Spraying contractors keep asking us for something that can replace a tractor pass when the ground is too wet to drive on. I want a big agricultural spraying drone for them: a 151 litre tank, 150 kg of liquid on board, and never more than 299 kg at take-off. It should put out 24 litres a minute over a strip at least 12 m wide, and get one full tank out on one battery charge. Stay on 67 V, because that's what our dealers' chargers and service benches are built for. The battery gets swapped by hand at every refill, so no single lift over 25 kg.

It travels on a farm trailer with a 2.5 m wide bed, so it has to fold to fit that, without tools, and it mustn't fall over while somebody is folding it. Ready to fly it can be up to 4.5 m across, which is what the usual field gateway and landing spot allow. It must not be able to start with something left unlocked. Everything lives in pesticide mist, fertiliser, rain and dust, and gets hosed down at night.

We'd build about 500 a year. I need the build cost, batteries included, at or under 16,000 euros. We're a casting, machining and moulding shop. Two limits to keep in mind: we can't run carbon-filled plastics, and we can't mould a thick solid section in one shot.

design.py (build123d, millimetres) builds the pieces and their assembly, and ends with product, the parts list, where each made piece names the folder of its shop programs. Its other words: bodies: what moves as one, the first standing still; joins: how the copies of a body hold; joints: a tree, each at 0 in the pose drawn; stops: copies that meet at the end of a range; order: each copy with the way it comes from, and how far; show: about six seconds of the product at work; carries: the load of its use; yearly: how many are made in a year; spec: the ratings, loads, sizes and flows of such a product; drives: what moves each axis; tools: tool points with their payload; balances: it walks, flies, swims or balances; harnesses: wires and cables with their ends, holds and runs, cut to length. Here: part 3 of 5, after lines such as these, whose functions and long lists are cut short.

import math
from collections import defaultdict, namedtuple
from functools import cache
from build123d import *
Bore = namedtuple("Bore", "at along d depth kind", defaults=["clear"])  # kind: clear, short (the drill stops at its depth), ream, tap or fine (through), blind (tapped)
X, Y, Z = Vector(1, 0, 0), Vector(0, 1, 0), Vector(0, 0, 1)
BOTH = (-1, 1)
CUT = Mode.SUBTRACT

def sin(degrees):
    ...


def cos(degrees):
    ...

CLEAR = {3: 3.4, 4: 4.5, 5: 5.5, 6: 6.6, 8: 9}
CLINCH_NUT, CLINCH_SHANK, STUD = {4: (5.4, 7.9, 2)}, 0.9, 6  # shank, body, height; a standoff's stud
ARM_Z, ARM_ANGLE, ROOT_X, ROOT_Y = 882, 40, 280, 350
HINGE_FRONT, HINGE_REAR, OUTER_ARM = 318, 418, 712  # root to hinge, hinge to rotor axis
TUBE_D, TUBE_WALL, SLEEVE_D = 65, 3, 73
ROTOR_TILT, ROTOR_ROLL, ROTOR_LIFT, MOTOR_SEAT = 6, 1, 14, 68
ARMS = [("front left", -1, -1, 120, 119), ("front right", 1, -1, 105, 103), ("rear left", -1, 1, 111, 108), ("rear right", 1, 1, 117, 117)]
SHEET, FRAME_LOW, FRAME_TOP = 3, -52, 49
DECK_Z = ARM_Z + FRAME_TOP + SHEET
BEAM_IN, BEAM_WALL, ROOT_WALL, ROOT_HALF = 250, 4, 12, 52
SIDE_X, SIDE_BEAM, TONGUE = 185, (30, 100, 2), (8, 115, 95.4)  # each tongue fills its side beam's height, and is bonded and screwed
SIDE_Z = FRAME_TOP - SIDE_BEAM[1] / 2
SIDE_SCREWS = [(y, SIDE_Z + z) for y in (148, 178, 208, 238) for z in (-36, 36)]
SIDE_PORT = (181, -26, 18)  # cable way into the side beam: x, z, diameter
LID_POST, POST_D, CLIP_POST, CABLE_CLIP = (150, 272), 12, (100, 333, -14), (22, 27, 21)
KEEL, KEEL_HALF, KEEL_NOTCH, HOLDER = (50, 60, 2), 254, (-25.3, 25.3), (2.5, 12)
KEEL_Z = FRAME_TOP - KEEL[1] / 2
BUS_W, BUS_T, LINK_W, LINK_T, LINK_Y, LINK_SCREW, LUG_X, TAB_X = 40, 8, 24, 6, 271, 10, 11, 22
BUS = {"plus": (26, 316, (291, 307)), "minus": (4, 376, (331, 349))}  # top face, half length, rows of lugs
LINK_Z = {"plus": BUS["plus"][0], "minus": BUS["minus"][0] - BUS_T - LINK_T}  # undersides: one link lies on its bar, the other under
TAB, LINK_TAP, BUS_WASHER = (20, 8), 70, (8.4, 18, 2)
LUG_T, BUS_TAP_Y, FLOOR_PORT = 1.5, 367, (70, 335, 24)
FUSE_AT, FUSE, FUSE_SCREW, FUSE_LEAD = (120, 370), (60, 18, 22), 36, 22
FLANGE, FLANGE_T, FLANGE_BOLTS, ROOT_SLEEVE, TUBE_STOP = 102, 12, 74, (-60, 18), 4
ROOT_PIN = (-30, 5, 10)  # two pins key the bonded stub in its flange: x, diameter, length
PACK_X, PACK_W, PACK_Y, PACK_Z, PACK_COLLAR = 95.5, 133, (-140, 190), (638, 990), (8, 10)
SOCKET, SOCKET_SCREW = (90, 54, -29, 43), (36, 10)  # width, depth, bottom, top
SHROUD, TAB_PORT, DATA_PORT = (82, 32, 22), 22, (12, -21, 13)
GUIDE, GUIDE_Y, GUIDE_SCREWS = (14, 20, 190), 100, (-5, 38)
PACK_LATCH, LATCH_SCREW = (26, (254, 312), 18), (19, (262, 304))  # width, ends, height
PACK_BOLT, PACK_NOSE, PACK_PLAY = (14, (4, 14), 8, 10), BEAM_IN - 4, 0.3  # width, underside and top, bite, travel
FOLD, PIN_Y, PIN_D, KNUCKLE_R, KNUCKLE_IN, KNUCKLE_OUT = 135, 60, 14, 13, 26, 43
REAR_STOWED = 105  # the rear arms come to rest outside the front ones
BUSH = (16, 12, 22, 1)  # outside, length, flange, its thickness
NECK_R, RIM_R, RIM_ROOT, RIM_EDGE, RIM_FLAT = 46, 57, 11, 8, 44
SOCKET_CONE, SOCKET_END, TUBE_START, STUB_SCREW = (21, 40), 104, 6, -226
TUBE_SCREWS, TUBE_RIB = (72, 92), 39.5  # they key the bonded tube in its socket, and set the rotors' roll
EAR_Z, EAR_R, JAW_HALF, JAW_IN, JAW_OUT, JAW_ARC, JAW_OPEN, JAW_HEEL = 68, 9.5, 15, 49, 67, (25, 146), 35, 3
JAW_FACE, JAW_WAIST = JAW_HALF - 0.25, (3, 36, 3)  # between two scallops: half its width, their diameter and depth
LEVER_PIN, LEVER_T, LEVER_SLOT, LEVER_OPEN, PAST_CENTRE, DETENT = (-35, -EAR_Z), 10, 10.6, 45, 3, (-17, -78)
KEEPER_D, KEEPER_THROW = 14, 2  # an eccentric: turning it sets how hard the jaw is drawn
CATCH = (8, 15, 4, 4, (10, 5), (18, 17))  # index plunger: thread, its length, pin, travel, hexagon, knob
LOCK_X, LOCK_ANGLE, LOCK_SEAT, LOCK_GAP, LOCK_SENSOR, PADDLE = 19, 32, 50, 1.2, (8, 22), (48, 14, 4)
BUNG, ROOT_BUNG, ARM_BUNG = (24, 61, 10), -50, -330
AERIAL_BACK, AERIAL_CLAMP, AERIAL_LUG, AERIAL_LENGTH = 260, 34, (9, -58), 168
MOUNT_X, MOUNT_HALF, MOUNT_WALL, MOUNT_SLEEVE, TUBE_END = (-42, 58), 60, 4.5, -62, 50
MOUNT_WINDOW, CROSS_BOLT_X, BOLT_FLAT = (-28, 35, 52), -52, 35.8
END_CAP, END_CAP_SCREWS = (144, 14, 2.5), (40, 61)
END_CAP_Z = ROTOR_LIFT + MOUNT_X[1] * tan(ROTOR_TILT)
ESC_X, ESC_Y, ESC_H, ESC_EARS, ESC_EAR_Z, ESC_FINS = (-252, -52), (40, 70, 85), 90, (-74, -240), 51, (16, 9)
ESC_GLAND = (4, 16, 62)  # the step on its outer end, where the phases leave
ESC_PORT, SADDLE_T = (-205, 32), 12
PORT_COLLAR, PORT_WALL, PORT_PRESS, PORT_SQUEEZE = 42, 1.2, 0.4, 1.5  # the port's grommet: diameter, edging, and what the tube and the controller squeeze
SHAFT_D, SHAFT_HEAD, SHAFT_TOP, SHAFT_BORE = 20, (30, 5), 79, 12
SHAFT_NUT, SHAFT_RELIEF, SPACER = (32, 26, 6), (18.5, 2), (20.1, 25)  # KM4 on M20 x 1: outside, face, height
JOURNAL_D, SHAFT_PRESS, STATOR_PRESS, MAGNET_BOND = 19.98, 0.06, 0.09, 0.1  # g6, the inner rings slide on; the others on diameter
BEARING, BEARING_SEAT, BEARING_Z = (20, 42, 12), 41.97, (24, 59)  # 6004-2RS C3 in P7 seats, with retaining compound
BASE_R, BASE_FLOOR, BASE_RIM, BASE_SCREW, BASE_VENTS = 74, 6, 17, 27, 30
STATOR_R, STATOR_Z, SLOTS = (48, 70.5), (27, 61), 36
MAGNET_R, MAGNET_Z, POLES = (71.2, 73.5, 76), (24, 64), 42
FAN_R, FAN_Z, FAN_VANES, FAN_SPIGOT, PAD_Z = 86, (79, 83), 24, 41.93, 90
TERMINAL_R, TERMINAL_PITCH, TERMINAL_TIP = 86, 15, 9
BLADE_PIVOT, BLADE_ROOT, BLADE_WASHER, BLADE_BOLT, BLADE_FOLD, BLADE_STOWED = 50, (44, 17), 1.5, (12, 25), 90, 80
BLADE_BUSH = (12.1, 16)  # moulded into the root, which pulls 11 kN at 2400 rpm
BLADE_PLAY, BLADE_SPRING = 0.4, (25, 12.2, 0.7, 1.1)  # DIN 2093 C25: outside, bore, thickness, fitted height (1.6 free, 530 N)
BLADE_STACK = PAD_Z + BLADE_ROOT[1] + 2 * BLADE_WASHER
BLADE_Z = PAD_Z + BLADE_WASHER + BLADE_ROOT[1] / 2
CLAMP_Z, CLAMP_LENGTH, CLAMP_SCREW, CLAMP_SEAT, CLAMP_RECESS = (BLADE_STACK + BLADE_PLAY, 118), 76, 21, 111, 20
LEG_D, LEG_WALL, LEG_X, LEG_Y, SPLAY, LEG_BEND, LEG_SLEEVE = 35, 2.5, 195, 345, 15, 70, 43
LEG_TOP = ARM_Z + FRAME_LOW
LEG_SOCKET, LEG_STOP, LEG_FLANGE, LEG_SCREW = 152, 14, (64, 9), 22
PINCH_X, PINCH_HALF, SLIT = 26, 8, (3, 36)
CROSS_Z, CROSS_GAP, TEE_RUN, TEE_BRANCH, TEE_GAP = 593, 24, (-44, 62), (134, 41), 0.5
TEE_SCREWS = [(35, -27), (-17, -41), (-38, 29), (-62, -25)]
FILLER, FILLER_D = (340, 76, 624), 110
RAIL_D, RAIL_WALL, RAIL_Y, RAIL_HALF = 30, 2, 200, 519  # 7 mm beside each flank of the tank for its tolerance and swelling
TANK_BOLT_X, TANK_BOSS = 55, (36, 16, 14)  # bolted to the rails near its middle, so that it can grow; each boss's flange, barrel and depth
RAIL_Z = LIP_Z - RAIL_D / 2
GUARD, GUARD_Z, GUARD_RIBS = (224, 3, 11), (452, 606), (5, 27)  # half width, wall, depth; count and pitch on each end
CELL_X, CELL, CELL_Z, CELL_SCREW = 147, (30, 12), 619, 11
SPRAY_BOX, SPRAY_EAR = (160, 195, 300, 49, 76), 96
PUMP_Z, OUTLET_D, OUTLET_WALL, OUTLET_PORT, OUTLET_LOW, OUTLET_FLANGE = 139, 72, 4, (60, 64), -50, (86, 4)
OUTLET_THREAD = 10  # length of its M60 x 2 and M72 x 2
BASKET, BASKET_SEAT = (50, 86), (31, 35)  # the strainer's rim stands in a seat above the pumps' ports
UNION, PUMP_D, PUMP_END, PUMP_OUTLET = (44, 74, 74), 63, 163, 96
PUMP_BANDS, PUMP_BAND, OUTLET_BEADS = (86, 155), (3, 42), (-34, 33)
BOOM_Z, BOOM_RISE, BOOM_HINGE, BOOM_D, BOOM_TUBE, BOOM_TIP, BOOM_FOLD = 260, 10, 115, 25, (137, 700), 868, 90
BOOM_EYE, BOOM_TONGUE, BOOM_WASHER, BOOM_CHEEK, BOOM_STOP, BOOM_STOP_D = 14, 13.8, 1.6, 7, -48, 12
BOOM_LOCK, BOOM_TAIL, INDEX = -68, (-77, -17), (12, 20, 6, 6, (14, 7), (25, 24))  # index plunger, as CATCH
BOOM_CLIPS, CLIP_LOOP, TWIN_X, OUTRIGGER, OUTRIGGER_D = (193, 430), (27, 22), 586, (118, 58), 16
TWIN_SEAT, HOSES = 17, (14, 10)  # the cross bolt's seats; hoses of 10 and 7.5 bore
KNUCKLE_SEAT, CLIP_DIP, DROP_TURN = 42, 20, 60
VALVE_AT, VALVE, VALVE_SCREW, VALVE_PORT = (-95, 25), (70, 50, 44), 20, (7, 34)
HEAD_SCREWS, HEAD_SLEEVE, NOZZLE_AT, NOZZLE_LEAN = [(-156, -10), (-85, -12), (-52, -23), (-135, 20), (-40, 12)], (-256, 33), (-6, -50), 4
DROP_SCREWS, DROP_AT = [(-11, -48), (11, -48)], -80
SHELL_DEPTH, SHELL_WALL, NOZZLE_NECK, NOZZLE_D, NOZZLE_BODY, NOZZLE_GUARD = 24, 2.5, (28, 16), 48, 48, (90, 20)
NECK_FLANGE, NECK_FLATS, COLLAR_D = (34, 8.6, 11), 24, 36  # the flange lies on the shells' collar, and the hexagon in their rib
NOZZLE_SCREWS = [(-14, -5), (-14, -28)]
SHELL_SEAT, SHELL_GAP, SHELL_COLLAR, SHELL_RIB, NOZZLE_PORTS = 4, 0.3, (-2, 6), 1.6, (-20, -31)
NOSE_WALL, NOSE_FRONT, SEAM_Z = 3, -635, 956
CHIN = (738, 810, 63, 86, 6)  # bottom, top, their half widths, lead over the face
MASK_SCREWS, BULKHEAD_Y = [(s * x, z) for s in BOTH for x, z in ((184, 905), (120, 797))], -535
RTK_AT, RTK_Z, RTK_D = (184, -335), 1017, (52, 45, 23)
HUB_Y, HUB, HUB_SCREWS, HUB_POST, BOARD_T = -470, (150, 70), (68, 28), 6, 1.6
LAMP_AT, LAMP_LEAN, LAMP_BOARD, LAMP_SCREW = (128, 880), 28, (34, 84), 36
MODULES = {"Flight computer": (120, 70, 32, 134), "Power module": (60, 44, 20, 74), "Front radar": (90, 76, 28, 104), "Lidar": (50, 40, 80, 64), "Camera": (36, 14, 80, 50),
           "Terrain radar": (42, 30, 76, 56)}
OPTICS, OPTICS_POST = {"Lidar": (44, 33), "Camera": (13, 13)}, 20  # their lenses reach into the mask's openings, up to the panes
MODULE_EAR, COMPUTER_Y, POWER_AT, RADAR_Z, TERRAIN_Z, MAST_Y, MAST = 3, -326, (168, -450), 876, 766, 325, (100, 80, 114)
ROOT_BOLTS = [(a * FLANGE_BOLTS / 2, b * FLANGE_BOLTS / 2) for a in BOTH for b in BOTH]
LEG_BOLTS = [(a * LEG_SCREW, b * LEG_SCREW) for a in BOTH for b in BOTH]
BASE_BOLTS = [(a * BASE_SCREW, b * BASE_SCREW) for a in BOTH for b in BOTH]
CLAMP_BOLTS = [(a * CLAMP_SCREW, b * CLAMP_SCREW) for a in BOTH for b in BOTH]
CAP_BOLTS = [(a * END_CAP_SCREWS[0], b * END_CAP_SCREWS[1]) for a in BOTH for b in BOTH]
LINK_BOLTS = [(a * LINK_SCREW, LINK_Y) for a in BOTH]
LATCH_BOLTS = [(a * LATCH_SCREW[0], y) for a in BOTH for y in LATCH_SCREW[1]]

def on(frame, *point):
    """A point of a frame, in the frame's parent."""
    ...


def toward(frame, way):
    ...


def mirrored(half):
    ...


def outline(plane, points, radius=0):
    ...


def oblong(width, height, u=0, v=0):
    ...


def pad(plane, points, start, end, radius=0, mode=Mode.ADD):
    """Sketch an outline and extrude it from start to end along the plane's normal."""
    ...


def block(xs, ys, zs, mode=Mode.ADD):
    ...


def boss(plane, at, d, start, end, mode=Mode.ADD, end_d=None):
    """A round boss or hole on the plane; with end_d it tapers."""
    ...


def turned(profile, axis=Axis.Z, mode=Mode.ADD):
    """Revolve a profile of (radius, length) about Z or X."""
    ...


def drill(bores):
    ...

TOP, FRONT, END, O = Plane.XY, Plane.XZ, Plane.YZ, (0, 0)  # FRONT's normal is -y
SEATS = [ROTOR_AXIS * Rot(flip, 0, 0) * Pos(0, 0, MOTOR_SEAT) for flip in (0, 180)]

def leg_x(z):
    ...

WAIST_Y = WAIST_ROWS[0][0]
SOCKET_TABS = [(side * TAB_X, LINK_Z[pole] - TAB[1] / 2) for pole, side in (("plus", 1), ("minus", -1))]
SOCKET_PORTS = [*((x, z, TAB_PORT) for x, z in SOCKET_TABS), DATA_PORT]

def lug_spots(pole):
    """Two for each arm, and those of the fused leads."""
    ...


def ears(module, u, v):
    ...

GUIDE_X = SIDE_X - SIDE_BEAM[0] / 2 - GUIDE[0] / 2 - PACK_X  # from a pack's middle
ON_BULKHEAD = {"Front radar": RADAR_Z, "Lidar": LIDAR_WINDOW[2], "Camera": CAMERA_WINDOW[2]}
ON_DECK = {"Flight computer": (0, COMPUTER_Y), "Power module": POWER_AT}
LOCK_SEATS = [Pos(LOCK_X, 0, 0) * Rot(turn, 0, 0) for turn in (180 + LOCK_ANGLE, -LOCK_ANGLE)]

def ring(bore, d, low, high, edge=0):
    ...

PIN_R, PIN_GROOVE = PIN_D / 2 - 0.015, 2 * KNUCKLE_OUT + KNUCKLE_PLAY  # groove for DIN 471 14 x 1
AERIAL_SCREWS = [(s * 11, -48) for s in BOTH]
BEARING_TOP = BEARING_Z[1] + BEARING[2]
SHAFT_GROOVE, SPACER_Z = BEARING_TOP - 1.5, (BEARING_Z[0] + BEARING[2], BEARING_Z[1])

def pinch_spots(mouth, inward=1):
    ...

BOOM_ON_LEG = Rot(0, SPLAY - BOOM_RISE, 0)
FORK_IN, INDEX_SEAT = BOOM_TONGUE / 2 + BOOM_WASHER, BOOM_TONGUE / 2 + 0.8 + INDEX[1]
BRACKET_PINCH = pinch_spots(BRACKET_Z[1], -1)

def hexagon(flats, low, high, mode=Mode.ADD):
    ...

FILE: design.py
def make_standoff(d, length):
    with BuildPart() as post:
        hexagon(d + 3, 0, length)
        boss(TOP, O, d, -STUD, 0)
        boss(TOP, O, d, max(length - 10, 1), length, CUT)
    return post.part


def make_circlip(groove, thick):
    """DIN 471."""
    with BuildPart() as clip:
        boss(TOP, (0, 0.3), groove + 4.4, 0, thick)
        for side in BOTH:
            boss(TOP, (side * 3.6, -groove / 2 - 1.4), 4, 0, thick)
            boss(TOP, (side * 3.6, -groove / 2 - 1.6), 1.7, 0, thick, CUT)
        boss(TOP, O, groove, 0, thick, CUT)
        block((-1.7, 1.7), (-groove, 0), (0, thick), CUT)
    return clip.part


def make_shaft_nut():
    """DIN 981."""
    outside, face, height = SHAFT_NUT
    with BuildPart() as nut:
        turned([(SHAFT_D / 2, 0), (face / 2, 0), (outside / 2, 1.7), (outside / 2, height), (SHAFT_D / 2, height)])
        with BuildSketch():
            with PolarLocations(outside / 2, 4):
                Rectangle(4, 4)
        extrude(amount=height, mode=CUT)
    return nut.part


def make_blade_bush():
    return ring(*BLADE_BUSH, -BLADE_ROOT[1] / 2, BLADE_ROOT[1] / 2)


def make_blade_spring():
    outside, bore, thick, height = BLADE_SPRING
    with BuildPart() as spring:
        turned([(bore / 2, 0), (bore / 2 + 1, 0), (outside / 2, height - thick), (outside / 2, height), (outside / 2 - 1, height), (bore / 2, thick)])
    return spring.part


def make_bush():
    d, length, flange, thick = BUSH
    with BuildPart() as bush:
        turned([(PIN_D / 2, thick - length), (d / 2, thick - length), (d / 2, 0), (flange / 2, 0), (flange / 2, thick), (PIN_D / 2, thick)])
    return bush.part


def make_index_body(sizes):
    d, length, pin, _, (flats, height), _ = sizes
    with BuildPart() as body:
        turned([(0, -length), (d / 2 - 0.9, -length), (d / 2, 0.9 - length), (d / 2, 0), (0, 0)])
        hexagon(flats, 0, height)
        boss(TOP, O, pin + 0.06, -length, height, CUT)
    return body.part


def make_index_pin(sizes):
    _, length, d, travel, (_, hexagon_top), (across, height) = sizes
    r, tip, foot = d / 2, -length - travel, hexagon_top + 0.3
    knob = [(u * across / 2, foot + v * height) for u, v in ((0.62, 0), (0.66, 0.3), (1, 0.6), (0.93, 0.75), (0.5, 0.95), (0, 1))]
    with BuildPart() as pin:
        turned([(0, tip), (r - 0.5, tip), (r, tip + 0.5), (r, foot), *knob])
    return pin.part


def make_port_grommet():
    """Edging round a speed controller's port in the arm tube, on +y; its collar seals on the controller's back, and keeps the spray off the plugs."""
    d, face = ESC_PORT[1], ESC_Y[0] + PORT_SQUEEZE
    with BuildPart() as grommet:
        for outside, saddle in ((PORT_COLLAR, TUBE_D / 2), (d + PORT_PRESS, TUBE_D / 2 - TUBE_WALL - PORT_WALL)):
            boss(FRONT, O, outside, -face, 0)
            turned(oblong(saddle, 2 * d, saddle / 2), Axis.X, CUT)
        boss(FRONT, O, d - 2 * PORT_WALL, -face, 0, CUT)
    return grommet.part


def make_grommet(hole, sheet):
    with BuildPart() as grommet:
        turned([(hole / 2 - 2, -2), (hole / 2 + 2, -2), (hole / 2 + 2, 0), (hole / 2, 0), (hole / 2, sheet), (hole / 2 + 2, sheet), (hole / 2 + 2, sheet + 2), (hole / 2 - 2, sheet + 2)])
    return grommet.part


def make_blind_grommet(hole):
    r = hole / 2
    with BuildPart() as plug:
        turned([(0, -2), (r + 2, -2), (r + 2, 0), (r, 0), (r, BEAM_WALL), (r + 0.6, BEAM_WALL), (r - 0.6, BEAM_WALL + 3), (r - 3, BEAM_WALL + 3), (r - 3, 0), (0, 0)])
    return plug.part


def make_snap_bush():
    r = SIDE_PORT[2] / 2
    with BuildPart() as bush:
        turned([(r - 1.2, -BEAM_WALL), (r, -BEAM_WALL), (r, 0), (r + 1.2, 0), (r + 1.2, 1.5), (r - 1.2, 1.5)])
        for side in BOTH:
            pad(FRONT, [(side * x, z - BEAM_WALL) for x, z in ((r - 1.2, 0), (r + 0.4, 0), (r - 0.4, -2.5), (r - 1.2, -2.5))], -2, 2)
    return bush.part


def make_fuse_holder():
    with BuildPart() as holder:
        pad(TOP, oblong(*FUSE[:2]), 0, FUSE[2], 4)
        pad(TOP, oblong(2 * FUSE_SCREW + 11, 12), 0, 4, 5)
        drill([Bore((s * FUSE_SCREW, 0, 0), Z, CLEAR[4], 4) for s in BOTH])
    return holder.part


def make_cable_clip():
    """DIN 3016; the loop lies along x, on the screw's -y side."""
    bore, outside, reach = CABLE_CLIP
    with BuildPart() as clip:
        boss(END, (-reach, outside / 2), outside, -7.5, 7.5)
        pad(TOP, oblong(12, reach + 6, 0, 3 - reach / 2), 0, 1.6)
        boss(END, (-reach, outside / 2), bore, -7.5, 7.5, CUT)
        boss(TOP, O, CLEAR[5], 0, 2, CUT)
    return clip.part


def stator_slots(gap):
    with BuildSketch(TOP.offset(STATOR_Z[0] - 1)) as slots:
        with PolarLocations(60.5, SLOTS):
            Rectangle(15 - gap, 5 - gap)
    return slots.sketch


def make_stator_core():
    with BuildPart() as core:
        with BuildSketch(TOP.offset(STATOR_Z[0])):
            Circle(STATOR_R[1])
            Circle(STATOR_R[0], mode=CUT)
            with PolarLocations(STATOR_R[1] - 1, SLOTS):
                Rectangle(4, 2, mode=CUT)
        extrude(amount=STATOR_Z[1] - STATOR_Z[0])
        extrude(stator_slots(0), 40, mode=CUT)
    return core.part


def make_winding():
    """With its three phase tails and their bullet sockets."""
    low, high = STATOR_Z
    with BuildPart() as winding:
        extrude(stator_slots(0.1), high - low + 2)
        add([ring(105, 137, low - 7, low, 1.5), ring(105, 137, high, high + 6, 1.5)])
        for x in (-TERMINAL_PITCH, 0, TERMINAL_PITCH):
            block((x - 3, x + 3), (-TERMINAL_R, -58), (16, low - 6.5))
            boss(TOP, (x, -TERMINAL_R), 10, TERMINAL_TIP, 26)
    return winding.part


def make_magnet_ring():
    face, back, outside = MAGNET_R
    with BuildPart() as magnets:
        with BuildSketch(TOP.offset(MAGNET_Z[0])):
            Circle(outside - MAGNET_BOND / 2)
            Circle(back, mode=CUT)
            with PolarLocations((face + back) / 2 + 0.25, POLES):
                Rectangle(back - face + 0.5, 9)
        extrude(amount=MAGNET_Z[1] - MAGNET_Z[0])
    return magnets.part


def make_esc():
    (start, end), (back, face, tips), (fins, pitch), (step, *gland) = ESC_X, ESC_Y, ESC_FINS, ESC_GLAND
    with BuildPart() as esc:
        pad(TOP, oblong(end - step - start, tips - back, (start + end - step) / 2, (back + tips) / 2), -ESC_H / 2, ESC_H / 2, 3)
        pad(END, oblong(*gland, TERMINAL_R - 12), end - step, end, 4)
        with BuildSketch():
            with Locations([(end - 11 - k * pitch, tips) for k in range(fins)]):
                Rectangle(pitch - 3.5, 2 * (tips - face))
        extrude(amount=ESC_H, both=True, mode=CUT)
        pad(FRONT, oblong(14, 44, start + 2), -tips, 2 - tips, 3, CUT)
        for x in ESC_EARS:
            pad(FRONT, oblong(16, 2 * ESC_EAR_Z + 15, x), -back - 5, -back, 7)
            drill([Bore((x, back, s * ESC_EAR_Z), Y, CLEAR[5], 5) for s in BOTH])
    return esc.part


def make_aerial():
    with BuildPart() as aerial:
        turned([(0, 20), (5, 20), (5, 0), (6.5, 0), (6.5, -16), (7.5, -18), (7.5, -36), (6, -40), (5, 3 - AERIAL_LENGTH), (3, -AERIAL_LENGTH), (0, -AERIAL_LENGTH)])
        boss(FRONT, (0, -24), 6, -8.5, 8.5)
    return aerial.part


def make_rtk_antenna():
    foot, top, height = RTK_D
    with BuildPart() as antenna:
        turned([(0, -11), (6, -11), (6, 0), (foot / 2 - 0.5, 0), (top / 2, height - 2), (top / 2 - 2, height), (0, height)])
    return antenna.part


def make_module(name):
    """A sealed electronic unit with two ears, standing on z = 0."""
    width, length, height, span = MODULES[name]
    with BuildPart() as module:
        pad(TOP, oblong(width, length), 0, height, 4)
        pad(TOP, oblong(span + 11, 12), 0, MODULE_EAR, 5)
        drill([Bore((x, y, 0), Z, CLEAR[3], MODULE_EAR) for x, y in ears(name, 0, 0)])
        if name in OPTICS:
            pad(TOP, oblong(*OPTICS[name]), height, BULKHEAD_Y - OPTICS_POST - NOSE_FRONT + CHIN[4] - 0.6, 6)
        if name in ON_DECK:
            with BuildSketch(TOP.offset(height)):
                with GridLocations(7, 1, width // 7 - 1, 1):
                    Rectangle(4, length)
            extrude(amount=-6, mode=CUT)
    return module.part


def make_mast_radar():
    d, height, span = MAST
    with BuildPart() as radar:
        boss(TOP, O, d, 0, height)
        fillet(radar.edges().group_by(Axis.Z)[-1], 18)
        pad(TOP, oblong(span + 12, 14), 0, MODULE_EAR, 6)
        drill([Bore((s * span / 2, 0, 0), Z, CLEAR[3], MODULE_EAR) for s in BOTH])
    return radar.part


SHROUD_Y = BEAM_IN - SOCKET[1] + SHROUD[1] / 2 + 2


def socket_blades(gap):
    with BuildSketch(TOP.offset(SOCKET[3] + 2 - gap)) as blades:
        with Locations((0, SHROUD_Y)):
            with GridLocations(9.5, 1, 8, 1):
                Rectangle(2, 22 + gap)
    return blades.sketch


def socket_shroud(gap):
    """It hides the live contacts from fingers, and its taper leads the pack home."""
    with BuildPart() as shroud:
        extrude(outline(TOP.offset(SOCKET[3]), oblong(SHROUD[0] + 2 * gap, SHROUD[1] + 2 * gap, 0, SHROUD_Y), 4), SHROUD[2] + 2 * gap, taper=5)
    return shroud.part

def make_pack():
    (front, back), (low, top), (lip, thick), half = PACK_Y, PACK_Z, PACK_COLLAR, PACK_W / 2
    with BuildPart() as pack:
        pad(TOP, oblong(PACK_W - 2, back - front - 2, 0, (front + back) / 2), low + 6, top, 5)
        pad(TOP, oblong(PACK_W, back - front, 0, (front + back) / 2), low + 4, low + 52, 6)
        pad(TOP, oblong(PACK_W + 2 * lip, back - front + lip, 0, (front + back - lip) / 2), DECK_Z, DECK_Z + thick, 8)
        pad(TOP, oblong(SOCKET[0] + 10, 70, 0, PACK_NOSE - 35), ARM_Z + SOCKET[3] + 1, top - 6, 6)
        add(LEVEL * socket_shroud(PACK_PLAY), mode=CUT)
        extrude(LEVEL * socket_blades(0), SHROUD[2])
        pad(TOP, oblong(PACK_BOLT[0] + 4, 2 * PACK_BOLT[2] + 4, 0, PACK_NOSE), DECK_Z + PACK_BOLT[1][0] - PACK_PLAY, DECK_Z + PACK_BOLT[1][1] + 2, mode=CUT)
        pad(END, [(-70, top), (120, top), (100, top + 36), (-50, top + 36)], -13, 13)
        pad(END, oblong(124, 24, 25, top + 12), -13, 13, 6, CUT)
        for side in BOTH:
            block((side * (half - 14), side * (half - 1)), (front + 4, back - 4), (low, low + 6))
            block((side * 25, side * 27), (front - 1, front + 2), (low, DECK_Z), CUT)
            for end in BOTH:
                pad(TOP, oblong(GUIDE[0] + 0.6, GUIDE[1] + 0.6, side * GUIDE_X, end * GUIDE_Y), low, DECK_Z, mode=CUT)
    return pack.part


def make_pack_socket():
    (width, depth, low, top), (tab, thick) = SOCKET, TAB
    with BuildPart() as socket:
        block((-width / 2, width / 2), (BEAM_IN - depth, BEAM_IN), (low, top))
        block((-width / 2, width / 2), (BEAM_IN - 6, BEAM_IN), (low - SOCKET_SCREW[1] - 8, low))
        add(socket_shroud(0))
        extrude(socket_blades(1), SHROUD[2], mode=CUT)
        for x, z, d in SOCKET_PORTS:
            boss(FRONT, (x, z), d - 0.3, -BEAM_IN - BEAM_WALL - 3, -BEAM_IN)
        for x, z in SOCKET_TABS:
            pad(FRONT, oblong(tab, thick, x, z), -LINK_Y - LINK_W / 2, -BEAM_IN)
            drill([Bore((x, LINK_Y, z + thick / 2), -Z, 8, thick)])
        drill([Bore((s * SOCKET_SCREW[0], BEAM_IN, low - SOCKET_SCREW[1]), -Y, CLEAR[5], 6) for s in BOTH])
    return socket.part


BOLT_TAIL = PACK_LATCH[1][0] + 36


def make_pack_latch():
    """The housing of a spring bolt"""
    (width, (front, back), height), (bolt, (low, top), _, travel) = PACK_LATCH, PACK_BOLT
    with BuildPart() as latch:
        pad(TOP, oblong(width, back - front, 0, (front + back) / 2), 0, height, 2)
        pad(TOP, oblong(2 * LATCH_SCREW[0] + 10, back - front, 0, (front + back) / 2), 0, 2, 4)
        block((-bolt / 2 - 0.1, bolt / 2 + 0.1), (front, BOLT_TAIL + travel), (low - 0.1, top + 0.1), CUT)
        block((-3.1, 3.1), (BOLT_TAIL - 10, BOLT_TAIL + travel), (top, height), CUT)
        drill([Bore((*at, 0), Z, CLEAR[4], 2) for at in LATCH_BOLTS])
    return latch.part


def make_pack_bolt():
    """A pack pushes it back by its bevel, and it springs into the pack's pocket; a thumb draws it"""
    width, (low, top), bite, _ = PACK_BOLT
    with BuildPart() as bolt:
        pad(END, [(PACK_NOSE - bite, low), (BOLT_TAIL, low), (BOLT_TAIL, top), (PACK_NOSE + 1, top), (PACK_NOSE - bite, low + 1)], -width / 2, width / 2)
        block((-3, 3), (BOLT_TAIL - 10, BOLT_TAIL), (top, PACK_LATCH[2] + 1))
        pad(TOP, oblong(22, 10, 0, BOLT_TAIL - 5), PACK_LATCH[2] + 0.5, PACK_LATCH[2] + 14, 3)
    return bolt.part


CELL_SCREWS = [y + s * CELL_SCREW for y in (RAIL_Y, LEG_Y) for s in BOTH]


def make_load_cell():
    width, height = CELL
    with BuildPart() as cell:
        block((-width / 2, width / 2), (CELL_SCREWS[0] - 8, CELL_SCREWS[-1] + 8), (0, height))
        pad(TOP, oblong(12, 50, 0, (RAIL_Y + LEG_Y) / 2), height - 2, height, 5, CUT)
        drill([Bore((0, y, 0), Z, CLEAR[6], height) for y in CELL_SCREWS])
    return cell.part


def make_spray_controller():
    width, front, back, height, _ = SPRAY_BOX
    with BuildPart() as box:
        pad(FRONT, mirrored([(width / 2, 0), (width / 2, height - 12), (width / 2 - 30, height)]), -back, -front, 3)
        pad(TOP, oblong(2 * SPRAY_EAR + 22, 2 * CELL_SCREW + 16, 0, RAIL_Y), 0, CELL[1], 5)
        drill([Bore((s * SPRAY_EAR, y, 0), Z, CLEAR[6], CELL[1]) for s in BOTH for y in CELL_SCREWS[:2]])
    return box.part


def make_spray_heat_sink():
    width, front, back, height, top = SPRAY_BOX
    with BuildPart() as sink:
        block((32 - width / 2, width / 2 - 32), (front + 4, back - 4), (height, top))
        for y in range(front + 8, back - 10, 9):
            block((-width, width), (y, y + 6), (height + 4, top), CUT)
    return sink.part


def make_tank_boss():
    """Z out of the tank's wall; its thread is blind."""
    (flange, barrel, depth), top = TANK_BOSS, RAIL_Y - RAIL_D / 2 - WAIST_Y
    with BuildPart() as fitting:
        turned([(0, -depth), (barrel / 2, -depth), (barrel / 2, 0), (flange / 2, 0), (flange / 2, top - 2), (flange / 2 - 2, top), (4, top), (4, 2.5 - depth), (0, 2.5 - depth)])
    return fitting.part


def make_filler_ring():
    with BuildPart() as filler:
        turned([(50, -16), (FILLER_D / 2 - 0.5, -16), (FILLER_D / 2 - 0.5, 0), (66, 0), (66, 3), (56, 3), (56, 7), (50, 7)])
    return filler.part


def make_filler_cap():
    with BuildPart() as cap:
        turned([(0, 7), (47, 7), (47, -8), (50, -8), (50, 7), (59, 7), (59, 10), (14, 10), (12, 14), (0, 14)])
        with BuildSketch(TOP.offset(10)):
            with PolarLocations(36, 4):
                SlotOverall(40, 6)
        extrude(amount=5)
        boss(TOP, O, 3, 0, 20, CUT)
    return cap.part


def flutes(radius, count, low):
    with BuildSketch(TOP.offset(low)) as ribs:
        with PolarLocations(radius, count):
            Circle(2)
    return ribs.sketch


def make_drain_cap():
    """A domed cap that carries the strainer's basket; z from the tee's lower end."""
    r, basket, rim = OUTLET_D / 2, BASKET[0] / 2, BASKET[1]
    with BuildPart() as cap:
        with BuildSketch(FRONT):
            with BuildLine():
                Polyline((r + 3, -4), (r + 3, OUTLET_THREAD - 1), (r, OUTLET_THREAD - 1), (r, 0), (basket, 0), (basket, rim), (basket - 2, rim), (basket - 2, -4), (0, -10), (0, -16))
                RadiusArc((0, -16), (r + 3, -4), -70)
            make_face()
        revolve(axis=Axis.Z)
        pad(END, oblong(42, rim - 20, 0, rim / 2), -r, r, mode=CUT)
    return cap.part


def make_union_nut():
    start, end, d = UNION
    with BuildPart() as nut:
        turned([(OUTLET_PORT[0] / 2, start), (d / 2, start), (d / 2, end - 2), (d / 2 - 2, end), (25.2, end), (25.2, OUTLET_PORT[1] + 6), (OUTLET_PORT[0] / 2, OUTLET_PORT[1] + 6)])
        extrude(flutes(d / 2 + 0.6, 24, start), end - start, mode=CUT)
    return nut.part


def make_pump():
    """Z along its axis from the tee's centre; the outlet and the lead leave toward +y."""
    port, r = OUTLET_PORT[1], PUMP_D / 2
    with BuildPart() as pump:
        turned([(20, port), (29, port), (29, port + 6), (25, port + 6), (25, 78), (r, 78), (r, 108), (r + 1.5, 108), (r + 1.5, 114), (r, 114), (r, 138), (r - 1, 139), (r - 1, 141), (r, 142),
                (r, PUMP_END - 2), (r - 2, PUMP_END), (0, PUMP_END), (0, 130), (4.05, 130), (4.05, 106), (25, 106), (25, 86), (20, 86)])
        boss(FRONT, (0, PUMP_OUTLET), HOSES[0], -r - 16, -26)
        boss(FRONT, (0, PUMP_OUTLET), HOSES[0] - 4, -r - 16, 0, CUT)
        pad(FRONT, oblong(1, HOSES[0] - 2, 0, PUMP_OUTLET), -r - 16, -r - 12)  # cage of its check valve
    return pump.part


def make_pump_band():
    """Its ear is on +x."""
    width, reach = PUMP_BAND
    with BuildPart() as band:
        pad(TOP, oblong(reach, 14, reach / 2), 0, width, 5)
        boss(TOP, O, PUMP_D + 2, 0, width)
        boss(TOP, O, PUMP_D, 0, width, CUT)
        boss(TOP, (reach - 5, 0), 4, 0, width, CUT)
    return band.part


def make_impeller():
    with BuildPart() as impeller:
        turned([(0, 90), (6, 90), (6, 102), (23, 102), (23, 105), (4, 105), (4, 130), (0, 130)])
        with BuildSketch(TOP.offset(90)):
            with PolarLocations(14, 6):
                Rectangle(17, 2)
        extrude(amount=12)
    return impeller.part


def make_valve():
    """Flow meter and anti-drip valves in one block: z out of its bracket, one inlet on -x, two outlets on +x."""
    length, width, height = VALVE
    with BuildPart() as valve:
        pad(TOP, oblong(length, width), 0, height, 5)
        boss(END, (0, VALVE_PORT[1]), HOSES[0], -length / 2 - 12, 0)
        for side in BOTH:
            boss(END, (side * VALVE_PORT[0], VALVE_PORT[1]), HOSES[1], 0, length / 2 + 10)
        drill([Bore((s * VALVE_SCREW, 0, 0), Z, 5, 10) for s in BOTH])
    return valve.part


NOZZLE_BORES = [Bore((x, s * (NOZZLE_D / 2 - 1), z), -s * Y, 3, 8) for x, z in NOZZLE_SCREWS for s in BOTH]


def make_nozzle():
    """Z up from the shoulder under its neck; hose and lead leave toward -x."""
    r, low, (guard, skirt) = NOZZLE_D / 2, -NOZZLE_BODY, NOZZLE_GUARD
    with BuildPart() as nozzle:
        hexagon(NECK_FLATS, NECK_FLANGE[2], NOZZLE_NECK[1])
        boss(TOP, O, *NECK_FLANGE)
        turned([(0, NECK_FLANGE[1]), (NOZZLE_NECK[0] / 2, NECK_FLANGE[1]), (NOZZLE_NECK[0] / 2, 0), (r, 0), (r, -10), (r - 1.5, -11), (r - 1.5, -13), (r, -14), (r, -34), (r - 1.5, -35),
                (r - 1.5, -37), (r, -38), (r, low), (guard / 2 - 10, low), (guard / 2, low - skirt), (guard / 2 - 2, low - skirt), (guard / 2 - 11, low - 3), (3.05, low - 3), (3.05, low + 20), (0, low + 20)])
        for z, d in zip(NOZZLE_PORTS, (8, HOSES[1])):
            boss(END, (0, z), d, -r - 8, -r + 3)
        for at in NOZZLE_SCREWS:
            boss(FRONT, at, 7, 1 - r, r - 1)
        drill(NOZZLE_BORES)
    return nozzle.part


def make_nozzle_disc():
    low = -NOZZLE_BODY - NOZZLE_GUARD[1]
    with BuildPart() as disc:
        turned([(0, 20 - NOZZLE_BODY), (3, 20 - NOZZLE_BODY), (3, low + 4), (38, low), (38, low - 3), (9, low - 3), (8, low - 9), (0, low - 9)])
        extrude(flutes(38.5, 24, low - 3), 6, mode=CUT)
    return disc.part


# ---------------------------------------------------------------- Where each copy goes, in the order of assembly

PLACES, BODIES = defaultdict(list), defaultdict(list, frame=[])
GROUPS, MAIN, JOINS, JOINTS, STOPS, DRIVES, HARNESSES = ([] for _ in range(7))
FLIP, LEVEL, LEVELS = Rot(180, 0, 0), Pos(0, 0, ARM_Z), ("upper", "lower")
STUDS, MOTORS, FITTED = {}, {}, defaultdict(dict)  # copies that the wiring ends on
STOWED = {}  # each joint's angle or travel for transport


def listed(vector):
    return [round(v, 5) for v in Vector(vector)]


def facing(at, way, x_dir=None):
    return Plane(at, x_dir=x_dir, z_dir=way).location


def place(piece, at, body="frame"):
    PLACES[piece].append(at)
    BODIES[body].append(f"{piece}-{len(PLACES[piece])}")
    return BODIES[body][-1]


def bring(steps, names, way, travel):
    steps.append({"put": names, "from": listed(way), "travel": travel} if steps else {"put": names})
    return names


def fit(steps, piece, at, way=Z, travel=60, body="frame", **joins):
    """One copy, which comes from the way given in its own frame; joins as press=other copy."""
    name = place(piece, at, body)
    bring(steps, [name], toward(at, way), travel)
    JOINS.extend([name, other, kind] for kind, others in joins.items() for other in ([others] if isinstance(others, str) else others))
    return name


def screws(steps, piece, frame, spots, z=0, body="frame", travel=30):
    """Copies at the spots of a frame's plane, which come down its z axis."""
    return bring(steps, [place(piece, frame * Pos(*spot, z), body) for spot in spots], toward(frame, Z), travel)


def lead(steps, names, frame, *moves):
    """Gives the last step a way of several moves, from its place outward."""
    steps[-1] = {"put": names, "path": [listed(toward(frame, move)) for move in moves]}


def group(steps, name, inner, way, travel):
    GROUPS.append({"group": name, "steps": inner})
    bring(steps, ["@" + name], way, travel)


def hinge(name, base, frame, axis=Z, **more):
    JOINTS.append({"name": name, "type": "hinge", "on": base, "moves": name, "at": listed(frame.position), "axis": listed(toward(frame, axis)), **more})


def slide(name, base, frame, axis, travel):
    hinge(name, base, frame, axis, type="slide", range=[0, travel])


def leg_frame(side, y, z):
    return Pos(side * leg_x(z), y, z) * Rot(0, 0, 90 - 90 * side) * Rot(0, -SPLAY, 0)


def side_name(side):
    return "left" if side < 0 else "right"


def boom_frames(side):
    """The bracket, the boom, the valve block, the hose clips, the inner head, and both nozzles."""
    bracket = leg_frame(side, LEG_Y, BOOM_Z)
    boom = bracket * BOOM_ON_LEG
    valve = bracket * Pos(VALVE_AT[0], side * 2.5, VALVE_AT[1]) * Rot(-90 * side, 0, 0)
    clips = [boom * facing((x, 0, 0), X, (0, side * cos(CLIP_DIP), -sin(CLIP_DIP))) for x in BOOM_CLIPS]
    drop = boom * Pos(TWIN_X + side * OUTRIGGER[0], side * OUTRIGGER[1], 0)
    nozzles = [boom * Pos(BOOM_TIP + NOZZLE_AT[0], 0, NOZZLE_AT[1]) * Rot(0, NOZZLE_LEAN, 0), drop * Pos(0, 0, DROP_AT) * Rot(0, 0, -DROP_TURN * side)]
    return bracket, boom, valve, clips, drop, [at * Pos(0, 0, SHELL_COLLAR[0] - SHELL_GAP) for at in nozzles]


def fit_nozzle(steps, name, at, body, way):
    unit = bring(steps, [place("Nozzle", at, body), place("Nozzle disc", at, name)], way, 60)
    for side in BOTH:
        screws(steps, "Button screw M3x6", at * Rot(90 * side, 0, 0), [(x, side * z) for x, z in NOZZLE_SCREWS], NOZZLE_D / 2 - 1, body, 10)
    hinge(name, body, at)
    DRIVES.append({"joint": name, "by": unit, "rated": 0.2, "peak": 0.3, "speed": 16000 * 6})
    return unit[0]


def fit_boom(side, bracket_name):
    body, steps = f"{side_name(side)} boom", []
    bracket, boom, valve, clips, drop, nozzles = boom_frames(side)
    pivot, head, front = boom * Pos(BOOM_HINGE, 0, 0), boom * Pos(BOOM_TIP, 0, 0) * FRONT.location, toward(boom, -Y)
    knuckle = fit(steps, "Boom knuckle", pivot * Rot(90 - 90 * side, 0, 0), body=body)
    tube = fit(steps, "Boom tube", boom * END.location, body=body, glue=knuckle)
    for at in clips:
        fit(steps, "Hose clip", at, travel=540, body=body, glue=tube)
    inner, halves = [], [drop * Rot(0, 0, turn) * FRONT.location for turn in (0, 180)]
    twin = fit(inner, "Twin clamp", boom * facing((TWIN_X, 0, 0), X, side * Y), body=body, glue=tube)
    outrigger = fit(inner, "Outrigger", boom * facing((TWIN_X, side * OUTRIGGER[1], 0), side * X), body=body, glue=twin)
    fit(inner, "Drop shell", halves[0], body=body, clamp=outrigger)
    unit = fit_nozzle(inner, f"{side_name(side)} inner disc", nozzles[1], body, -front)
    fit(inner, "Drop shell", halves[1], body=body, clamp=[outrigger, unit])
    for half in halves:
        screws(inner, "Tapping screw 3.5x16", half, DROP_SCREWS[:1], SHELL_SEAT, body)
    group(steps, f"{side_name(side)} drop", inner, toward(boom, X), 170)
    screws(steps, "Cap screw M6x45", boom, [(TWIN_X, 0)], TWIN_SEAT, body, 55)
    screws(steps, "Lock nut M6", boom * FLIP, [(TWIN_X, 0)], TWIN_SEAT, body)
    lead(steps, [fit(steps, "Head shell", head, body=body, clamp=tube)], head, -2 * Z, 110 * X)
    unit = fit_nozzle(steps, f"{side_name(side)} outer disc", nozzles[0], body, front)
    fit(steps, "Head cover", head, body=body, clamp=[tube, unit])
    screws(steps, "Tapping screw 3.5x16", head, HEAD_SCREWS, SHELL_SEAT, body)
    group(MAIN, body, steps, toward(boom, X), 110)
    bring(MAIN, [place("Boom washer", pivot * Pos(0, 0, z)) for z in (BOOM_TONGUE / 2, -FORK_IN)], Y, 40)
    stop = fit(MAIN, "Boom stop", pivot * Pos(BOOM_STOP, 0, -FORK_IN), side * Y, 40)
    screws(MAIN, "Cap screw M8x40", pivot, [O, (BOOM_STOP, 0)], FORK_IN + BOOM_CHEEK, travel=50)
    screws(MAIN, "Lock nut M8", pivot * FLIP, [O, (BOOM_STOP, 0)], FORK_IN + BOOM_CHEEK)
    lock, seat = f"{body} lock", pivot * Pos(BOOM_LOCK, 0, INDEX_SEAT)
    _, pin = bring(MAIN, [place("Index plunger", seat), place("Index pin", seat, lock)], toward(seat, Z), 30)
    slide(lock, "frame", seat, Z, INDEX[3])
    hinge(body, "frame", pivot, side * Z, range=[0, BOOM_FOLD], after={lock: INDEX[3]}, holds_by=[pin, knuckle])
    STOPS.extend({"joint": body, "at": at, "between": [knuckle, other]} for at, other in ((0, stop), (BOOM_FOLD, bracket_name)))
    STOWED.update({lock: INDEX[3], body: BOOM_FOLD})
    fit(MAIN, "Valve block", valve)
    screws(MAIN, "Cap screw M5x14", valve * FLIP, [(s * VALVE_SCREW, 0) for s in BOTH], 5)


def fit_landing_gear():
    brackets, hoops = [], []
    for side in BOTH:
        steps = []
        hoops.append(fit(steps, "Landing hoop", leg_frame(side, 0, LEG_TOP) * Rot(0, 0, 90 - 90 * side)))
        for piece, y, z, spots in (("Boom bracket", LEG_Y, BOOM_Z, BRACKET_PINCH), *(("Leg socket", e * LEG_Y, LEG_TOP, pinch_spots(-LEG_SOCKET)) for e in BOTH)):
            brackets.append(fit(steps, piece, leg_frame(side, y, z), travel=LEG_TOP - z + 160, clamp=hoops[-1]))
            screws(steps, "Cap screw M5x16", leg_frame(side, y, z) * FRONT.location, spots, PINCH_HALF)
        GROUPS.append({"group": f"{side_name(side)} hoop", "steps": steps})
    tubes = {end: place("Cross tube", Pos(0, end * LEG_Y, CROSS_Z) * END.location) for end in BOTH}
    for side, hoop in zip(BOTH, hoops):
        bring(MAIN, [f"@{side_name(side)} hoop"], side * X, 200)
        for end in BOTH:
            at = leg_frame(side, end * LEG_Y, CROSS_Z) * Rot(0, SPLAY, 0)
            fit(MAIN, "Tee shell", at, Y, clamp=[hoop, tubes[end]])
            if side < 0:
                bring(MAIN, [tubes[end]], Y, 60)
            fit(MAIN, "Tee cover", at, -Y, clamp=[hoop, tubes[end]])
            screws(MAIN, "Cap screw M5x16", at * FRONT.location, TEE_SCREWS, PINCH_HALF, travel=50)
    return brackets[::3]


def pump_frame(side):
    return Pos(0, 0, PUMP_Z) * Rot(0, 90 * side, 0)


def fit_tank():
    steps = []
    tank = fit(steps, "Tank", Pos())
    fit(steps, "Outlet tee", Pos(0, 0, PUMP_Z), -Z, weld=tank)  # hot-plate weld
    fit(steps, "Drain cap", Pos(0, 0, PUMP_Z + OUTLET_LOW), -Z, 95)
    for side in BOTH:
        name, at, filler = f"{side_name(side)} pump", pump_frame(side), Pos(side * FILLER[0], *FILLER[1:])
        bands = [place("Pump band", at * Pos(0, 0, z) * Rot(0, 0, 90 + 90 * side)) for z in PUMP_BANDS]
        unit = bring(steps, [place("Pump", at), place("Impeller", at, name), place("Union nut", at), *bands], side * X, 60)
        hinge(name, "frame", at)
        DRIVES.append({"joint": name, "by": unit[:2], "rated": 0.3, "peak": 0.5, "speed": 6000 * 6})
        neck, _ = bring(steps, [place("Filler ring", filler), place("Filler cap", filler)], Z, 60)
        JOINS.append([neck, tank, "weld"])  # spin weld
    for end in BOTH:
        inner, middle, wall = [], Pos(0, end * RAIL_Y, RAIL_Z), facing((0, end * WAIST_Y, RAIL_Z), end * Y, X)
        bolts = [(s * TANK_BOLT_X, 0) for s in BOTH]
        JOINS.extend([fitting, tank, "weld"] for fitting in screws(steps, "Tank boss", wall, bolts))  # spin weld
        rail = fit(inner, "Rail", middle * END.location)
        for side in BOTH:
            for x in (SPRAY_EAR, CELL_X)[end < 0:]:
                fit(inner, "Rail saddle", middle * Pos(side * x, 0, 0), side * X, 460, glue=rail)
            fit(inner, "Tube insert", middle * facing((side * RAIL_HALF, 0, 0), side * X), glue=rail)
        group(steps, f"rail {end + 2}", inner, end * Y, 140)
        screws(steps, "Button screw M8x45", wall, bolts, RAIL_Y + RAIL_D / 2 - WAIST_Y, travel=55)
    for side in BOTH:
        at = facing((side * RAIL_HALF, 0, RAIL_Z), side * X, side * Y)
        fit(steps, "Tank guard", at)
        screws(steps, "Button screw M8x20", at, [(e * RAIL_Y, 0) for e in BOTH], GUARD[1])
    group(MAIN, "tank", steps, X, 1000)
    for side in BOTH:
        for end in BOTH:
            at = Pos(side * CELL_X, 0, CELL_Z) * Rot(0, 0, 90 - 90 * end)
            fit(MAIN, "Load cell", at)
            screws(MAIN, "Button screw M6x20", at, [(0, y) for y in CELL_SCREWS], CELL[1])
    at = Pos(0, 0, CELL_Z)
    bring(MAIN, [place("Spray controller", at), place("Spray heat sink", at)], Z, 60)
    screws(MAIN, "Button screw M6x20", at, [(s * SPRAY_EAR, y) for s in BOTH for y in CELL_SCREWS[:2]], CELL[1])


def fit_frame():
    steps, beams = [], [LEVEL, LEVEL * Rot(0, 0, 180)]
    rear, sides = fit(steps, "Crossbeam", beams[0]), []
    fit(steps, "Floor grommet", LEVEL * Pos(*FLOOR_PORT[:2], FRAME_LOW), -Z, 20)
    for k, beam in enumerate(beams):
        inner, at = [], beam * Pos(SIDE_X, 0, SIDE_Z)
        sides.append(fit(inner, "Side beam", at, glue=rear))
        for end in BOTH:
            guide = at * Pos(-(SIDE_BEAM[0] + GUIDE[0]) / 2, end * GUIDE_Y, 0)
            fit(inner, "Pack guide", guide, -X)
            screws(inner, "Tapping screw 4.2x13", guide * facing(O, -X, Z), [(z, 0) for z in GUIDE_SCREWS], 6 - GUIDE[0] / 2)
        group(steps, f"side beam {k + 1}", inner, -Y, TONGUE[1] + 20)
    fit(steps, "Crossbeam", beams[1], Y, TONGUE[1] + 20, glue=sides)
    fit(steps, "Breather", beams[1] * Pos(*FLOOR_PORT[:2], FRAME_LOW), -Z, 20)
    for x, z, d in SOCKET_PORTS:  # the front beam has no sockets
        bring(steps, [place(f"Blind grommet {d}", beams[1] * facing((s * PACK_X + x, BEAM_IN, z), Y)) for s in BOTH], Y, 20)
    for k, beam in enumerate(beams, 1):
        for side in BOTH:
            fit(steps, "Edge bush", beam * facing((side * SIDE_PORT[0], BEAM_IN + BEAM_WALL, SIDE_PORT[1]), Y, Z), travel=20, snap=f"Crossbeam-{k}")
        screws(steps, "Button screw M6x10", beam * END.location, [(e * y, z) for e in BOTH for y, z in SIDE_SCREWS], SIDE_X + SIDE_BEAM[0] / 2)
    group(MAIN, "centre frame", steps, Z, 200)
    for beam in beams:
        screws(MAIN, "Cap screw M6x12", beam, [(s * LEG_X + x, LEG_Y + y) for s in BOTH for x, y in LEG_BOLTS], FRAME_LOW + BEAM_WALL, travel=120)


FUSES = {name: LEVEL * Pos(FUSE_AT[0], end * FUSE_AT[1], FRAME_LOW + BEAM_WALL) for name, end in (("Supply fuse", -1), ("Payload fuse", 1))}


def bolt_link(steps, frame, spots):
    """Conical washers keep the joint pressed as it warms and cools."""
    screws(steps, "Bus washer", frame, spots, travel=60)
    screws(steps, "Button screw M8x16", frame, spots, BUS_WASHER[2], travel=60)


def fit_power():
    steps = []
    links = {pole: LEVEL * Pos(side * TAB_X, LINK_Y, LINK_Z[pole]) * Rot(0, 0, 90 - 90 * side) for pole, side in (("minus", -1), ("plus", 1))}
    keel = fit(steps, "Keel", LEVEL * Pos(0, 0, KEEL_Z))
    for end in BOTH:
        fit(steps, "Bus holder", LEVEL * facing((0, end * (KEEL_HALF + HOLDER[0]), KEEL_Z), -end * Y, end * X), -Z, glue=keel)
    for pole, (top, half, _) in BUS.items():
        fit(steps, f"Busbar {pole}", LEVEL * Pos(0, 0, top - BUS_T), Y, half + KEEL_HALF + 20)
    fit(steps, "Bus link", links["minus"], -Z, 40)
    bolt_link(steps, LEVEL * Pos(0, 0, LINK_Z["minus"]) * Rot(0, 180, 0), LINK_BOLTS)
    group(MAIN, "keel", steps, Z, 80)
    for side in BOTH:
        at = LEVEL * Pos(side * PACK_X, 0, 0)
        fit(MAIN, "Pack socket", at, -Y, 50)
        screws(MAIN, "Button screw M5x14", at * FRONT.location, [(s * SOCKET_SCREW[0], SOCKET[2] - SOCKET_SCREW[1]) for s in BOTH], 6 - BEAM_IN, travel=70)
    tabs = [(s * PACK_X, 0) for s in BOTH]
    bolt_link(MAIN, links["minus"] * Pos(0, 0, LINK_T), tabs)
    fit(MAIN, "Bus link", links["plus"], Z, 40)
    bolt_link(MAIN, links["plus"] * Pos(0, 0, LINK_T), tabs + [(x - TAB_X, 0) for x, _ in LINK_BOLTS])
    for name, at in FUSES.items():
        fit(MAIN, name, at, travel=120)
        screws(MAIN, "Button screw M4x8", at, [(s * FUSE_SCREW, 0) for s in BOTH], 4, travel=120)


def fit_lugs():
    STUDS["plus", TAB_X + LINK_TAP, LINK_Y] = fit(MAIN, "Button screw M6x10", LEVEL * Pos(TAB_X + LINK_TAP, LINK_Y, LINK_Z["plus"] + LINK_T + LUG_T))
    for pole, (top, _, _) in BUS.items():
        spots = lug_spots(pole)
        STUDS.update({(pole, *spot): name for spot, name in zip(spots, screws(MAIN, "Button screw M6x10", LEVEL, spots, top + LUG_T, travel=60))})
    for name, side, end, *_ in ARMS:
        at = LEVEL * Pos(side * CLIP_POST[0], end * CLIP_POST[1], CLIP_POST[2]) * Rot(0, 0, 90 - 90 * end)
        FITTED[f"{name} arm"]["clip"] = fit(MAIN, "Cable clip", at, travel=80)
        screws(MAIN, "Button screw M5x10", at, [O], 1.6, travel=80)


def fit_motor(steps, arm, level, seat, turning, spin):
    """Built on the bench, and screwed on as a unit through the bell's ports."""
    rotor, up = f"{arm} {level} rotor", toward(seat, Z)
    motor, inner = [], []
    base = fit(motor, "Motor base", seat, body=arm)
    fit(motor, "Motor shaft", seat, -Z, 90, arm, press=base)
    core, winding = bring(motor, [place("Stator core", seat, arm), place("Stator winding", seat, arm)], up, 90)
    JOINS.append([core, base, "press"])
    bell = fit(inner, "Bell", turning, body=rotor)
    magnets = fit(inner, "Magnet ring", turning, -Z, body=rotor, glue=bell)
    for z, way in zip(BEARING_Z, (-up, up)):
        rings = bring(inner, [place("Bearing inner ring", seat * Pos(0, 0, z), arm), place("Bearing outer ring", seat * Pos(0, 0, z), rotor)], way, 30)
        JOINS.append([rings[1], bell, "press"])
        if z < SPACER_Z[0]:
            fit(inner, "Bearing spacer", seat, travel=50, body=arm)
    group(motor, f"{arm} {level} bell", inner, up, 70)
    fit(motor, "Shaft nut", seat * Pos(0, 0, BEARING_TOP), travel=20, body=arm)
    group(steps, f"{arm} {level} motor", motor, up, 30)
    screws(steps, "Cap screw M6x16", seat, BASE_BOLTS, BASE_FLOOR, arm, 100)
    hinge(rotor, arm, seat * FLIP if level == "lower" else seat)
    DRIVES.append({"joint": rotor, "by": [core, magnets], "rated": 32, "peak": 55, "speed": 2400 * 6})
    MOTORS[rotor] = (seat, winding, spin)


def fit_propeller(steps, arm, level, turning, spin):
    """Built on the bench, where its pivot screws line up the loose stack, and balanced as a whole; four screws hold it on the bell."""
    rotor, upright = f"{arm} {level} rotor", FLIP if level == "lower" else Pos()
    inner, folded, blades, hand = [], {}, {}, "CCW" if spin > 0 else "CW"
    fit(inner, "Fan cover", turning, body=rotor)
    pivots = [(s * BLADE_PIVOT, 0) for s in (1, -1)]
    for k, washer in enumerate(screws(inner, "Blade washer", turning, pivots, PAD_Z, rotor)):
        name, at, moulding = f"{arm} {level} blade {k + 1}", turning * Rot(0, 0, 180 * k) * Pos(BLADE_PIVOT, 0, BLADE_Z) * upright, []
        spar = fit(moulding, f"Blade spar {hand}", at, body=name, overmould=fit(moulding, "Blade bush", at, body=name))
        blades[name] = fit(moulding, f"Blade {hand}", at, body=name, overmould=[spar, BODIES[name][0]])
        group(inner, name, moulding, toward(turning, Z), 60)
        hinge(name, rotor, at, range=[-BLADE_FOLD, BLADE_FOLD], holds_by=[washer, blades[name]])
        folded[name] = BLADE_STOWED * (1 - 2 * k)
    screws(inner, "Blade washer", turning, pivots, BLADE_STACK - BLADE_WASHER, rotor)
    screws(inner, "Blade spring", turning, pivots, BLADE_STACK, rotor)
    clamp = fit(inner, "Blade clamp", turning, body=rotor)
    screws(inner, "Shoulder screw 12x25", turning, pivots, PAD_Z, rotor, 50)
    group(steps, f"{arm} {level} propeller", inner, toward(turning, Z), 30)
    screws(steps, "Cap screw M6x50", turning, CLAMP_BOLTS, CLAMP_SEAT, rotor, 65)
    STOPS.extend({"joint": name, "at": s * BLADE_FOLD, "between": [blade, clamp]} for name, blade in blades.items() for s in BOTH)
    return folded


def fit_latch(arm, at, hand, base):
    """Jaw, lever, keeper and the plunger that pins the lever shut; at is the joint's frame, upright."""
    jaw_body, lever_body, catch = f"{arm} jaw", f"{arm} lever", f"{arm} catch"
    frame, ears_face = at * Rot(0, 0, 90 - 90 * hand), at * END.location
    jaw = place("Clamp jaw", frame, jaw_body)
    MAIN.append({"put": [jaw], "path": [[0, 0, 4], listed(toward(frame, -130 * Y))], "turn": {"at": listed(on(frame, 0, 0, EAR_Z)), "axis": listed(toward(frame, -X)), "angle": JAW_OPEN - 2}})
    screws(MAIN, "Shoulder screw 8x30", ears_face, [(0, EAR_Z)], -JAW_HALF, travel=50)
    lever = fit(MAIN, "Latch lever", frame, -Z, body=lever_body)
    fit(MAIN, "Lever pin", frame * facing((hand * (1 - JAW_HALF), *LEVER_PIN), hand * X), travel=35, body=jaw_body, press=jaw)
    fit(MAIN, "Latch keeper", ears_face * Pos(0, KEEPER_THROW - EAR_Z, -JAW_HALF), travel=40)
    screws(MAIN, "Cap screw M6x45", ears_face, [(0, -EAR_Z)], JAW_HALF, travel=50)
    steps, cheek_face = [], frame * facing((hand * JAW_FACE, *DETENT), hand * X)
    seat = cheek_face * Pos(0, 0, LEVER_SLOT / 2 + 0.3 + CATCH[1] - JAW_FACE)
    _, pin = bring(steps, [place("Catch plunger", seat, jaw_body), place("Catch pin", seat, catch)], Z, 0)
    fit(steps, "Thin nut M8x1", cheek_face, -Z, 20, jaw_body)
    group(MAIN, catch, steps, toward(seat, Z), 20)
    slide(catch, jaw_body, seat, Z, CATCH[3])
    hinge(lever_body, jaw_body, frame * Pos(0, *LEVER_PIN), -X, range=[0, LEVER_OPEN], after={catch: CATCH[3]}, holds_by=[pin, lever])
    hinge(jaw_body, "frame", frame * Pos(0, 0, EAR_Z), -X, range=[0, JAW_OPEN], after={catch: CATCH[3], lever_body: LEVER_OPEN}, holds_by="hand")
    STOPS.extend([{"joint": jaw_body, "at": JAW_OPEN, "between": [jaw, base]}, {"joint": lever_body, "at": LEVER_OPEN, "between": [lever, jaw]}])
    return {catch: CATCH[3], lever_body: LEVER_OPEN, jaw_body: JAW_OPEN}


def arm_frames(side, end):
    """The root, the hinge and the rotor axis, x outward; and the side on which the arm folds."""
    root = Pos(side * ROOT_X, end * ROOT_Y, ARM_Z) * Rot(0, 0, end * (90 - side * (90 - ARM_ANGLE)))
    joint = root * Pos(HINGE_FRONT if end < 0 else HINGE_REAR, 0, 0)
    return root, joint, joint * Pos(OUTER_ARM, 0, 0) * Rot(side * end * ROTOR_ROLL, 0, 0), -side * end

def fit_arm(name, side, end, upper, lower):
    arm, (root, joint, tip, hand) = f"{name} arm", arm_frames(side, end)
    halves, out = joint * Rot(90 - 90 * hand, 0, 0), toward(root, X)
    steps = []
    flange = fit(steps, "Root flange", root)
    stub = fit(steps, "Front stub" if end < 0 else "Rear stub", joint, X, 90, glue=flange)
    FITTED[arm]["root bung"] = fit(steps, "Cable bung", root * Pos(ROOT_BUNG, 0, 0) * END.location, travel=360, press=stub)
    for turn in (0, 180):
        fit(steps, "Root pin", root * Rot(turn, 0, 0) * FRONT.location * Pos(ROOT_PIN[0], 0, SLEEVE_D / 2 - 0.5 - ROOT_PIN[2]), travel=20, press=flange)
    band = joint * Pos(-AERIAL_BACK, 0, 0)
    clamp = fit(steps, "Aerial clamp", band, X, 180, clamp=stub)
    FITTED[arm]["aerial"] = fit(steps, "Aerial", band * Pos(0, 0, AERIAL_LUG[1]), -Z, 30, clamp=clamp)
    screws(steps, "Button screw M4x16", band * FRONT.location, AERIAL_SCREWS, AERIAL_LUG[0])
    base = fit(steps, "Hinge base", halves, X, 140, glue=stub)
    for turn in (0, 180):
        screws(steps, "Button screw M5x10", joint * Rot(turn, 0, 0) * FRONT.location, [(STUB_SCREW, 0)], SLEEVE_D / 2 + 2)
    group(MAIN, f"{name} stub", steps, out, 80)
    for pair, way in ((ROOT_BOLTS[::2], -Z), (ROOT_BOLTS[1::2], Z)):
        lead(MAIN, screws(MAIN, "Button screw M8x25", root * END.location, pair, FLANGE_T), root, 30 * X, 70 * way, 450 * X)

    steps, pin = [], joint * Pos(0, hand * PIN_Y, 0)
    socket = fit(steps, "Hinge socket", halves, body=arm)
    for turn in (0, 180):
        fit(steps, "Hinge bush", pin * Rot(turn, 0, 0) * Pos(0, 0, KNUCKLE_IN), travel=20, body=arm, press=socket)
    tube = fit(steps, "Arm tube", tip * Pos(-OUTER_ARM, 0, 0), X, 120, arm, glue=socket)
    screws(steps, "Button screw M5x10", halves * FLIP * FRONT.location, [(x, 0) for x in TUBE_SCREWS], TUBE_RIB, arm)
    below, above = (halves * lock for lock in LOCK_SEATS[::hand])
    FITTED[arm]["lock"] = fit(steps, "Lock sensor", below * Pos(0, 0, RIM_R - LOCK_GAP), travel=30, body=arm)
    fit(steps, "Thin nut M8x1", below * Pos(0, 0, LOCK_SEAT) * Rot(0, 0, 30), travel=20, body=arm)
    fit(steps, "Screw plug", above * Pos(0, 0, LOCK_SEAT), travel=20, body=arm)
    FITTED[arm]["arm bung"] = fit(steps, "Cable bung", tip * Pos(ARM_BUNG, 0, 0) * END.location, travel=360, body=arm, press=tube)
    for turn in (0, 180):
        fit(steps, "Port grommet", tip * Rot(turn, 0, 0) * Pos(ESC_PORT[0], 0, 0), Y, 20, arm, press=tube)
    for x in ESC_EARS[::-1]:
        fit(steps, "ESC saddle", tip * Pos(x, 0, 0), X, 320, arm, glue=tube)
    fit(steps, "Motor mount", tip, X, 130, arm, glue=tube)
    screws(steps, "Cap screw M6x80", tip, [(CROSS_BOLT_X, 0)], BOLT_FLAT, arm, 110)
    screws(steps, "Lock nut M6", tip * FLIP, [(CROSS_BOLT_X, 0)], BOLT_FLAT, arm)
    cap = tip * Pos(MOUNT_X[1], 0, END_CAP_Z) * END.location
    fit(steps, "Mount cap", cap, body=arm)
    screws(steps, "Button screw M4x10", cap, CAP_BOLTS, END_CAP[2], arm)
    ready = {}
    for level, seat, angle, spin in zip(LEVELS, SEATS, (upper, lower), BOTH):
        turning = tip * seat * Rot(0, 0, -spin * angle)
        fit_motor(steps, arm, level, tip * seat, turning, spin)
        ready |= {f"{arm} {level} rotor": 90 - angle} | fit_propeller(steps, arm, level, turning, spin)
    group(MAIN, arm, steps, out, 60)
    fit(MAIN, "Hinge pin", pin * Pos(0, 0, KNUCKLE_OUT) * FLIP, -Z, 95)
    FITTED[arm]["hung"] = fit(MAIN, "Pin circlip", pin * FLIP * Pos(0, 0, PIN_GROOVE - KNUCKLE_OUT + 0.05), travel=20)
    for level, turn in zip(LEVELS, (180, 0)):  # the harness is drawn in first, and each controller plugged to it
        esc = tip * Rot(turn, 0, 0)
        FITTED[arm][level] = fit(MAIN, "Speed controller", esc, Y, body=arm)
        screws(MAIN, "Button screw M5x14", esc * FLIP * FRONT.location, [(x, s * ESC_EAR_Z) for x in ESC_EARS for s in BOTH], ESC_Y[0] + 5, arm, 60)
    ready |= fit_latch(name, joint, hand, base)
    hinge(arm, "frame", pin, hand * Z, range=[0, FOLD], after=ready, holds_by=[BODIES[f"{name} jaw"][0], socket])
    STOPS.extend({"joint": arm, "at": at, "between": [socket, base]} for at in (0, FOLD))
    STOWED.update(ready | {arm: FOLD if end < 0 else REAR_STOWED})


DECK, BULKHEAD_FACE = Pos(0, 0, DECK_Z), Pos(0, BULKHEAD_Y, 0) * FRONT.location
HUB_FRAME = DECK * Pos(0, HUB_Y, HUB_POST)
TERRAIN_FRAME = BULKHEAD_FACE * Pos(0, TERRAIN_Z, -SHEET) * FLIP  # behind the bulkhead; it looks down through the chin's floor


def lamp_frame(side):
    return BULKHEAD_FACE * Pos(side * LAMP_AT[0], LAMP_AT[1]) * Rot(0, 0, -side * LAMP_LEAN)


def lid_steps(piece, at, spots):
    """A lid with the clinch nuts that are pressed into its underside; it is bedded on sealant"""
    steps = []
    sheet = fit(steps, piece, at)
    for spot in spots:
        fit(steps, "Clinch nut M4", DECK * Pos(*spot, -SHEET) * FLIP, travel=20, press=sheet)
    return steps


def fit_module(steps, name, at):
    if name in OPTICS:
        screws(steps, "Optics standoff", at, ears(name, 0, 0), -OPTICS_POST)
    fit(steps, name, at, travel=100)
    screws(steps, "Button screw M3x6", at, ears(name, 0, 0), MODULE_EAR)


def sensor_frame(name):
    return BULKHEAD_FACE * Pos(0, ON_BULKHEAD[name], OPTICS_POST * (name in OPTICS))
